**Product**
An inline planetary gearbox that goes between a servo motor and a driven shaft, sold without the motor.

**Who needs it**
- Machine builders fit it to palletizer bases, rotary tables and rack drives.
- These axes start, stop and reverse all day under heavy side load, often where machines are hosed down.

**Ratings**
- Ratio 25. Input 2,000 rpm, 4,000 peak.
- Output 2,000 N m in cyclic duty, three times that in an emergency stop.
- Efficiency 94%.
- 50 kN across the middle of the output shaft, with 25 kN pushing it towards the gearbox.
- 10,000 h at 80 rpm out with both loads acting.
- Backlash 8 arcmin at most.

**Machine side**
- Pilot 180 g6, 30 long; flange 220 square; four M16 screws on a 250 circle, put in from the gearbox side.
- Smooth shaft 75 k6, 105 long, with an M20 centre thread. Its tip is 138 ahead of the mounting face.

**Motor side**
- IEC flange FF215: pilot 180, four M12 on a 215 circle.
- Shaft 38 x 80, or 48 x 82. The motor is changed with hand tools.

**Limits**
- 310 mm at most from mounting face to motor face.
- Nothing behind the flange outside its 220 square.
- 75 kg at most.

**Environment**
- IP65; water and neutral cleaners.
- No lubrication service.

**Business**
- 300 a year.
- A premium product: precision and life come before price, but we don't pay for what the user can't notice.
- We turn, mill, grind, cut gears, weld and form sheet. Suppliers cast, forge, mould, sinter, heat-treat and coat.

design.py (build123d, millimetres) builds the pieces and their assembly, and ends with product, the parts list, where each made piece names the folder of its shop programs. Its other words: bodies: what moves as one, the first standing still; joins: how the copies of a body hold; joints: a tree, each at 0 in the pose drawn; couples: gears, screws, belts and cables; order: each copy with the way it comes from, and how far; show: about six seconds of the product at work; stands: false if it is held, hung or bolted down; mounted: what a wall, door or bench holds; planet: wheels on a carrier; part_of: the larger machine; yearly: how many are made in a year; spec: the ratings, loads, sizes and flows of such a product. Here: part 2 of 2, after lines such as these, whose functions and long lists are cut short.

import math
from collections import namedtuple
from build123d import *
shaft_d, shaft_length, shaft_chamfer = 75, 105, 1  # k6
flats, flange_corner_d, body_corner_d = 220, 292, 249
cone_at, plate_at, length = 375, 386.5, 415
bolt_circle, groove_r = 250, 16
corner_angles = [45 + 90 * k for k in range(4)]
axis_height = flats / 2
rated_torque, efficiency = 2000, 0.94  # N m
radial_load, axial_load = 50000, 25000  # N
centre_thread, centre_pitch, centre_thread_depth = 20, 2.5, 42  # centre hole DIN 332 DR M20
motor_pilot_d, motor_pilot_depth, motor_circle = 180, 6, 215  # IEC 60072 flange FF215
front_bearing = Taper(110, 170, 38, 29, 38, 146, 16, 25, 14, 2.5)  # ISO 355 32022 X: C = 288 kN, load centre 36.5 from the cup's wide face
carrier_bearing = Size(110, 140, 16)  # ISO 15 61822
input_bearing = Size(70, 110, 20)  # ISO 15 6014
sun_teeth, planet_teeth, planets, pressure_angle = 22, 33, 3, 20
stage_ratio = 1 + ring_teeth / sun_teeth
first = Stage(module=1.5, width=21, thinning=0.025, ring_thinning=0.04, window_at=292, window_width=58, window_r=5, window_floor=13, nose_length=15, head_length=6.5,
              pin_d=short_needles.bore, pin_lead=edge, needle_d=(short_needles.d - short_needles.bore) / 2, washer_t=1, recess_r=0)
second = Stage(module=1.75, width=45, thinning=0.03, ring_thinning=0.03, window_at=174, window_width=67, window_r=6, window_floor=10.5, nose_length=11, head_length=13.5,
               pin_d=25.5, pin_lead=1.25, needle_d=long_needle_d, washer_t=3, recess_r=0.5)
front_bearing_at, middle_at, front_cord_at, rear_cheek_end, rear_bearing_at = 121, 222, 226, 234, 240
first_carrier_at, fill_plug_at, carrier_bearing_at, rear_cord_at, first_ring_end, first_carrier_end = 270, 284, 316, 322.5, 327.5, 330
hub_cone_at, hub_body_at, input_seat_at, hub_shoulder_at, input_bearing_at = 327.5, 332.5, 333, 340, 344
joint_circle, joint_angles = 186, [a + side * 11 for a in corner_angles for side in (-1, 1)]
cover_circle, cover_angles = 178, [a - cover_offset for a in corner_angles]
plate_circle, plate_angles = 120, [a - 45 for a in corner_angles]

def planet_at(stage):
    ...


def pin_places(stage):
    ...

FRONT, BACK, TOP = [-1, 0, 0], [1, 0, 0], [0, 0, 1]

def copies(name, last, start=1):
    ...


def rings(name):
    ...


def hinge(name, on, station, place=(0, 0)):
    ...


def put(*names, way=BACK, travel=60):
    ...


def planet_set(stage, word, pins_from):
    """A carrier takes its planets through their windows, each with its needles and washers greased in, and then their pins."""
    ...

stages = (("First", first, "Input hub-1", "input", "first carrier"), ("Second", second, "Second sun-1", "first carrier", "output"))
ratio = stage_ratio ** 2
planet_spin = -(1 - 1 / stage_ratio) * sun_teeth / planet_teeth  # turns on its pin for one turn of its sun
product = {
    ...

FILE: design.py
    "joins": [
        ["Front cup-1", "Front housing-1", "press"], ["Rear cup-1", "Middle housing-1", "press"],
        ["Front cone-1", "Output carrier-1", "press"], ["Rear cone-1", "Output carrier-1", "press"],
        ["Collar-1", "Output carrier-1", "glue"], ["Rear nut-1", "Output carrier-1", "glue"],  # locking compound, which also seals the collar's thread
        ["First ring-1", "Middle housing-1", "glue"],  # retaining compound, which also seals the seat
        ["Output seal-1", "Front housing-1", "press"], ["Input seal-1", "Rear cover-1", "press"],
        *[[pin, "Output carrier-1", "press"] for pin in copies("Second pin", planets)],
        *[[pin, "First carrier-1", "press"] for pin in copies("First pin", planets)],
        # Each ball bearing has one pressed ring; the other slides into place.
        ["Carrier rear bearing inner-1", "First carrier-1", "press"], ["Input bearing inner-1", "Input hub-1", "press"],
        ["Second sun-1", "First carrier-1", "press"], ["Keeper pin-1", "Clamp ring-1", "press"],
        # Circlips are sprung into their grooves with pliers
        ["Hub circlip-1", "Input hub-1", "snap"], ["Cover circlip-1", "Rear cover-1", "snap"],
        # The clamp is tightened only with the customer's motor shaft in the bush, which is not drawn
        ["Clamp ring-1", "Input hub-1", "clamp"], ["Reducing bush-1", "Input hub-1", "clamp"],
        *[[pin, "Middle housing-1", "press"] for pin in copies("Dowel", 4) + copies("Ring dowel", len(corner_angles))],
    ],
    "joints": [
        hinge("input", "housing", input_bearing_at + input_bearing.width / 2),
        hinge("first carrier", "housing", carrier_bearing_at + carrier_bearing.width / 2),
        hinge("output", "housing", front_bearing_at + front_bearing.width / 2),
        *[hinge(f"{word.lower()} planet {k}", carrier, planet_at(stage) + stage.width / 2, place)
          for word, stage, _, _, carrier in stages for k, place in enumerate(pin_places(stage), 1)],
    ],
    "couples": [
        *[{"follows": carrier, "drive": drive, "ratio": 1 / stage_ratio, "between": [f"{word} planet-1", sun], "planet": True}
          for word, _, sun, drive, carrier in stages],
        *[{"follows": f"{word.lower()} planet {k}", "drive": drive, "ratio": planet_spin, "between": [f"{word} planet-{k}", sun], "planet": True}
          for word, _, sun, drive, _ in stages for k in range(1, planets + 1)],
    ],
    "order": [
        {"put": ["Front housing-1"]},
        put("Front cup-1", way=FRONT),
        {"group": "output", "steps": [{"put": ["Output carrier-1"]}, *planet_set(second, "Second", BACK), put("Cone spacer-1")]},
        put("@output", travel=250),
        {"group": "middle", "steps": [
            {"put": ["Middle housing-1"]},
            put("Rear cup-1", travel=90),
            put(*copies("Dowel", 2), way=FRONT), put(*copies("Dowel", 4, 3)), put(*copies("Ring dowel", len(corner_angles))),
            put("First ring-1"), put("Front O-ring-1", way=FRONT), put("Rear O-ring-1")]},
        put("@middle", travel=70),
        put(*copies("Joint screw", len(joint_angles)), travel=120),
        put("Rear cone-1", travel=100), put("Rear nut-1"),
        put("Front cone-1", way=FRONT, travel=170), put("Collar-1", way=FRONT, travel=140),
        put(*copies("Lock screw", len(corner_angles)), way=FRONT, travel=130),
        {"group": "first stage", "steps": [
            {"put": ["First carrier-1"]},
            *planet_set(first, "First", FRONT),
            put(*rings("Carrier rear bearing")), put("Second sun-1", way=FRONT)]},
        put("@first stage", travel=170),
        {"group": "cover", "steps": [
            {"put": ["Rear cover-1"]},
            {"group": "hub", "steps": [{"put": ["Input hub-1"]}, put(*rings("Input bearing"), travel=80), put("Hub circlip-1")]},
            put("@hub", way=FRONT, travel=100), put("Cover circlip-1", way=FRONT, travel=90), put("Input seal-1")]},
        put("@cover", travel=70),
        put(*copies("Cover screw", len(cover_angles)), travel=120),
        put("Reducing bush-1", travel=70),
        {"group": "clamp", "steps": [{"put": ["Clamp ring-1"]}, put("Clamp screw-1", way=TOP, travel=70)]},
        put("@clamp"),
        put("Keeper pin-1", way=TOP, travel=40),
        put("Motor plate-1"),
        put(*copies("Plate screw", len(plate_angles))),
        put("Output seal-1", way=FRONT, travel=130),
        put("Fill plug-1", "Access plug-1", way=TOP, travel=40),  # after the grease, which is not drawn
    ],
    "show": [
        {"move": {"input": 90 * ratio}, "seconds": 1.8},
        {"move": {"input": 180 * ratio}, "seconds": 1.8},
        {"move": {"input": 0}, "seconds": 2.6}],
    "stands": False,
    "mounted": ["Front housing-1"],
    "part_of": "servo axis",
    "spec": {
        "size": [length, flats, flats],
        "grams": 60000,
        "ip": 65,
        "mates": [["Front housing-1", f"PCD {bolt_circle}"], ["Motor plate-1", f"PCD {motor_circle}"], ["Output carrier-1", f"M{centre_thread}"]],
        "loads": [
            {"on": "Output carrier-1", "newtons": radial_load, "way": [0, 0, -1], "at": [shaft_length / 2, 0, axis_height + shaft_d / 2]},
            {"on": "Output carrier-1", "newtons": axial_load, "way": BACK, "at": [0, 0, axis_height + shaft_d / 3]},
            {"joint": "output", "newton_metres": rated_torque}],
        "work": [{"drive": "input", "by": "motor", "out": "output", "travel": 360 / ratio, "newtons": 1000 * rated_torque,
                  "rated": round(1000 * rated_torque / ratio / efficiency)}],
    },
}
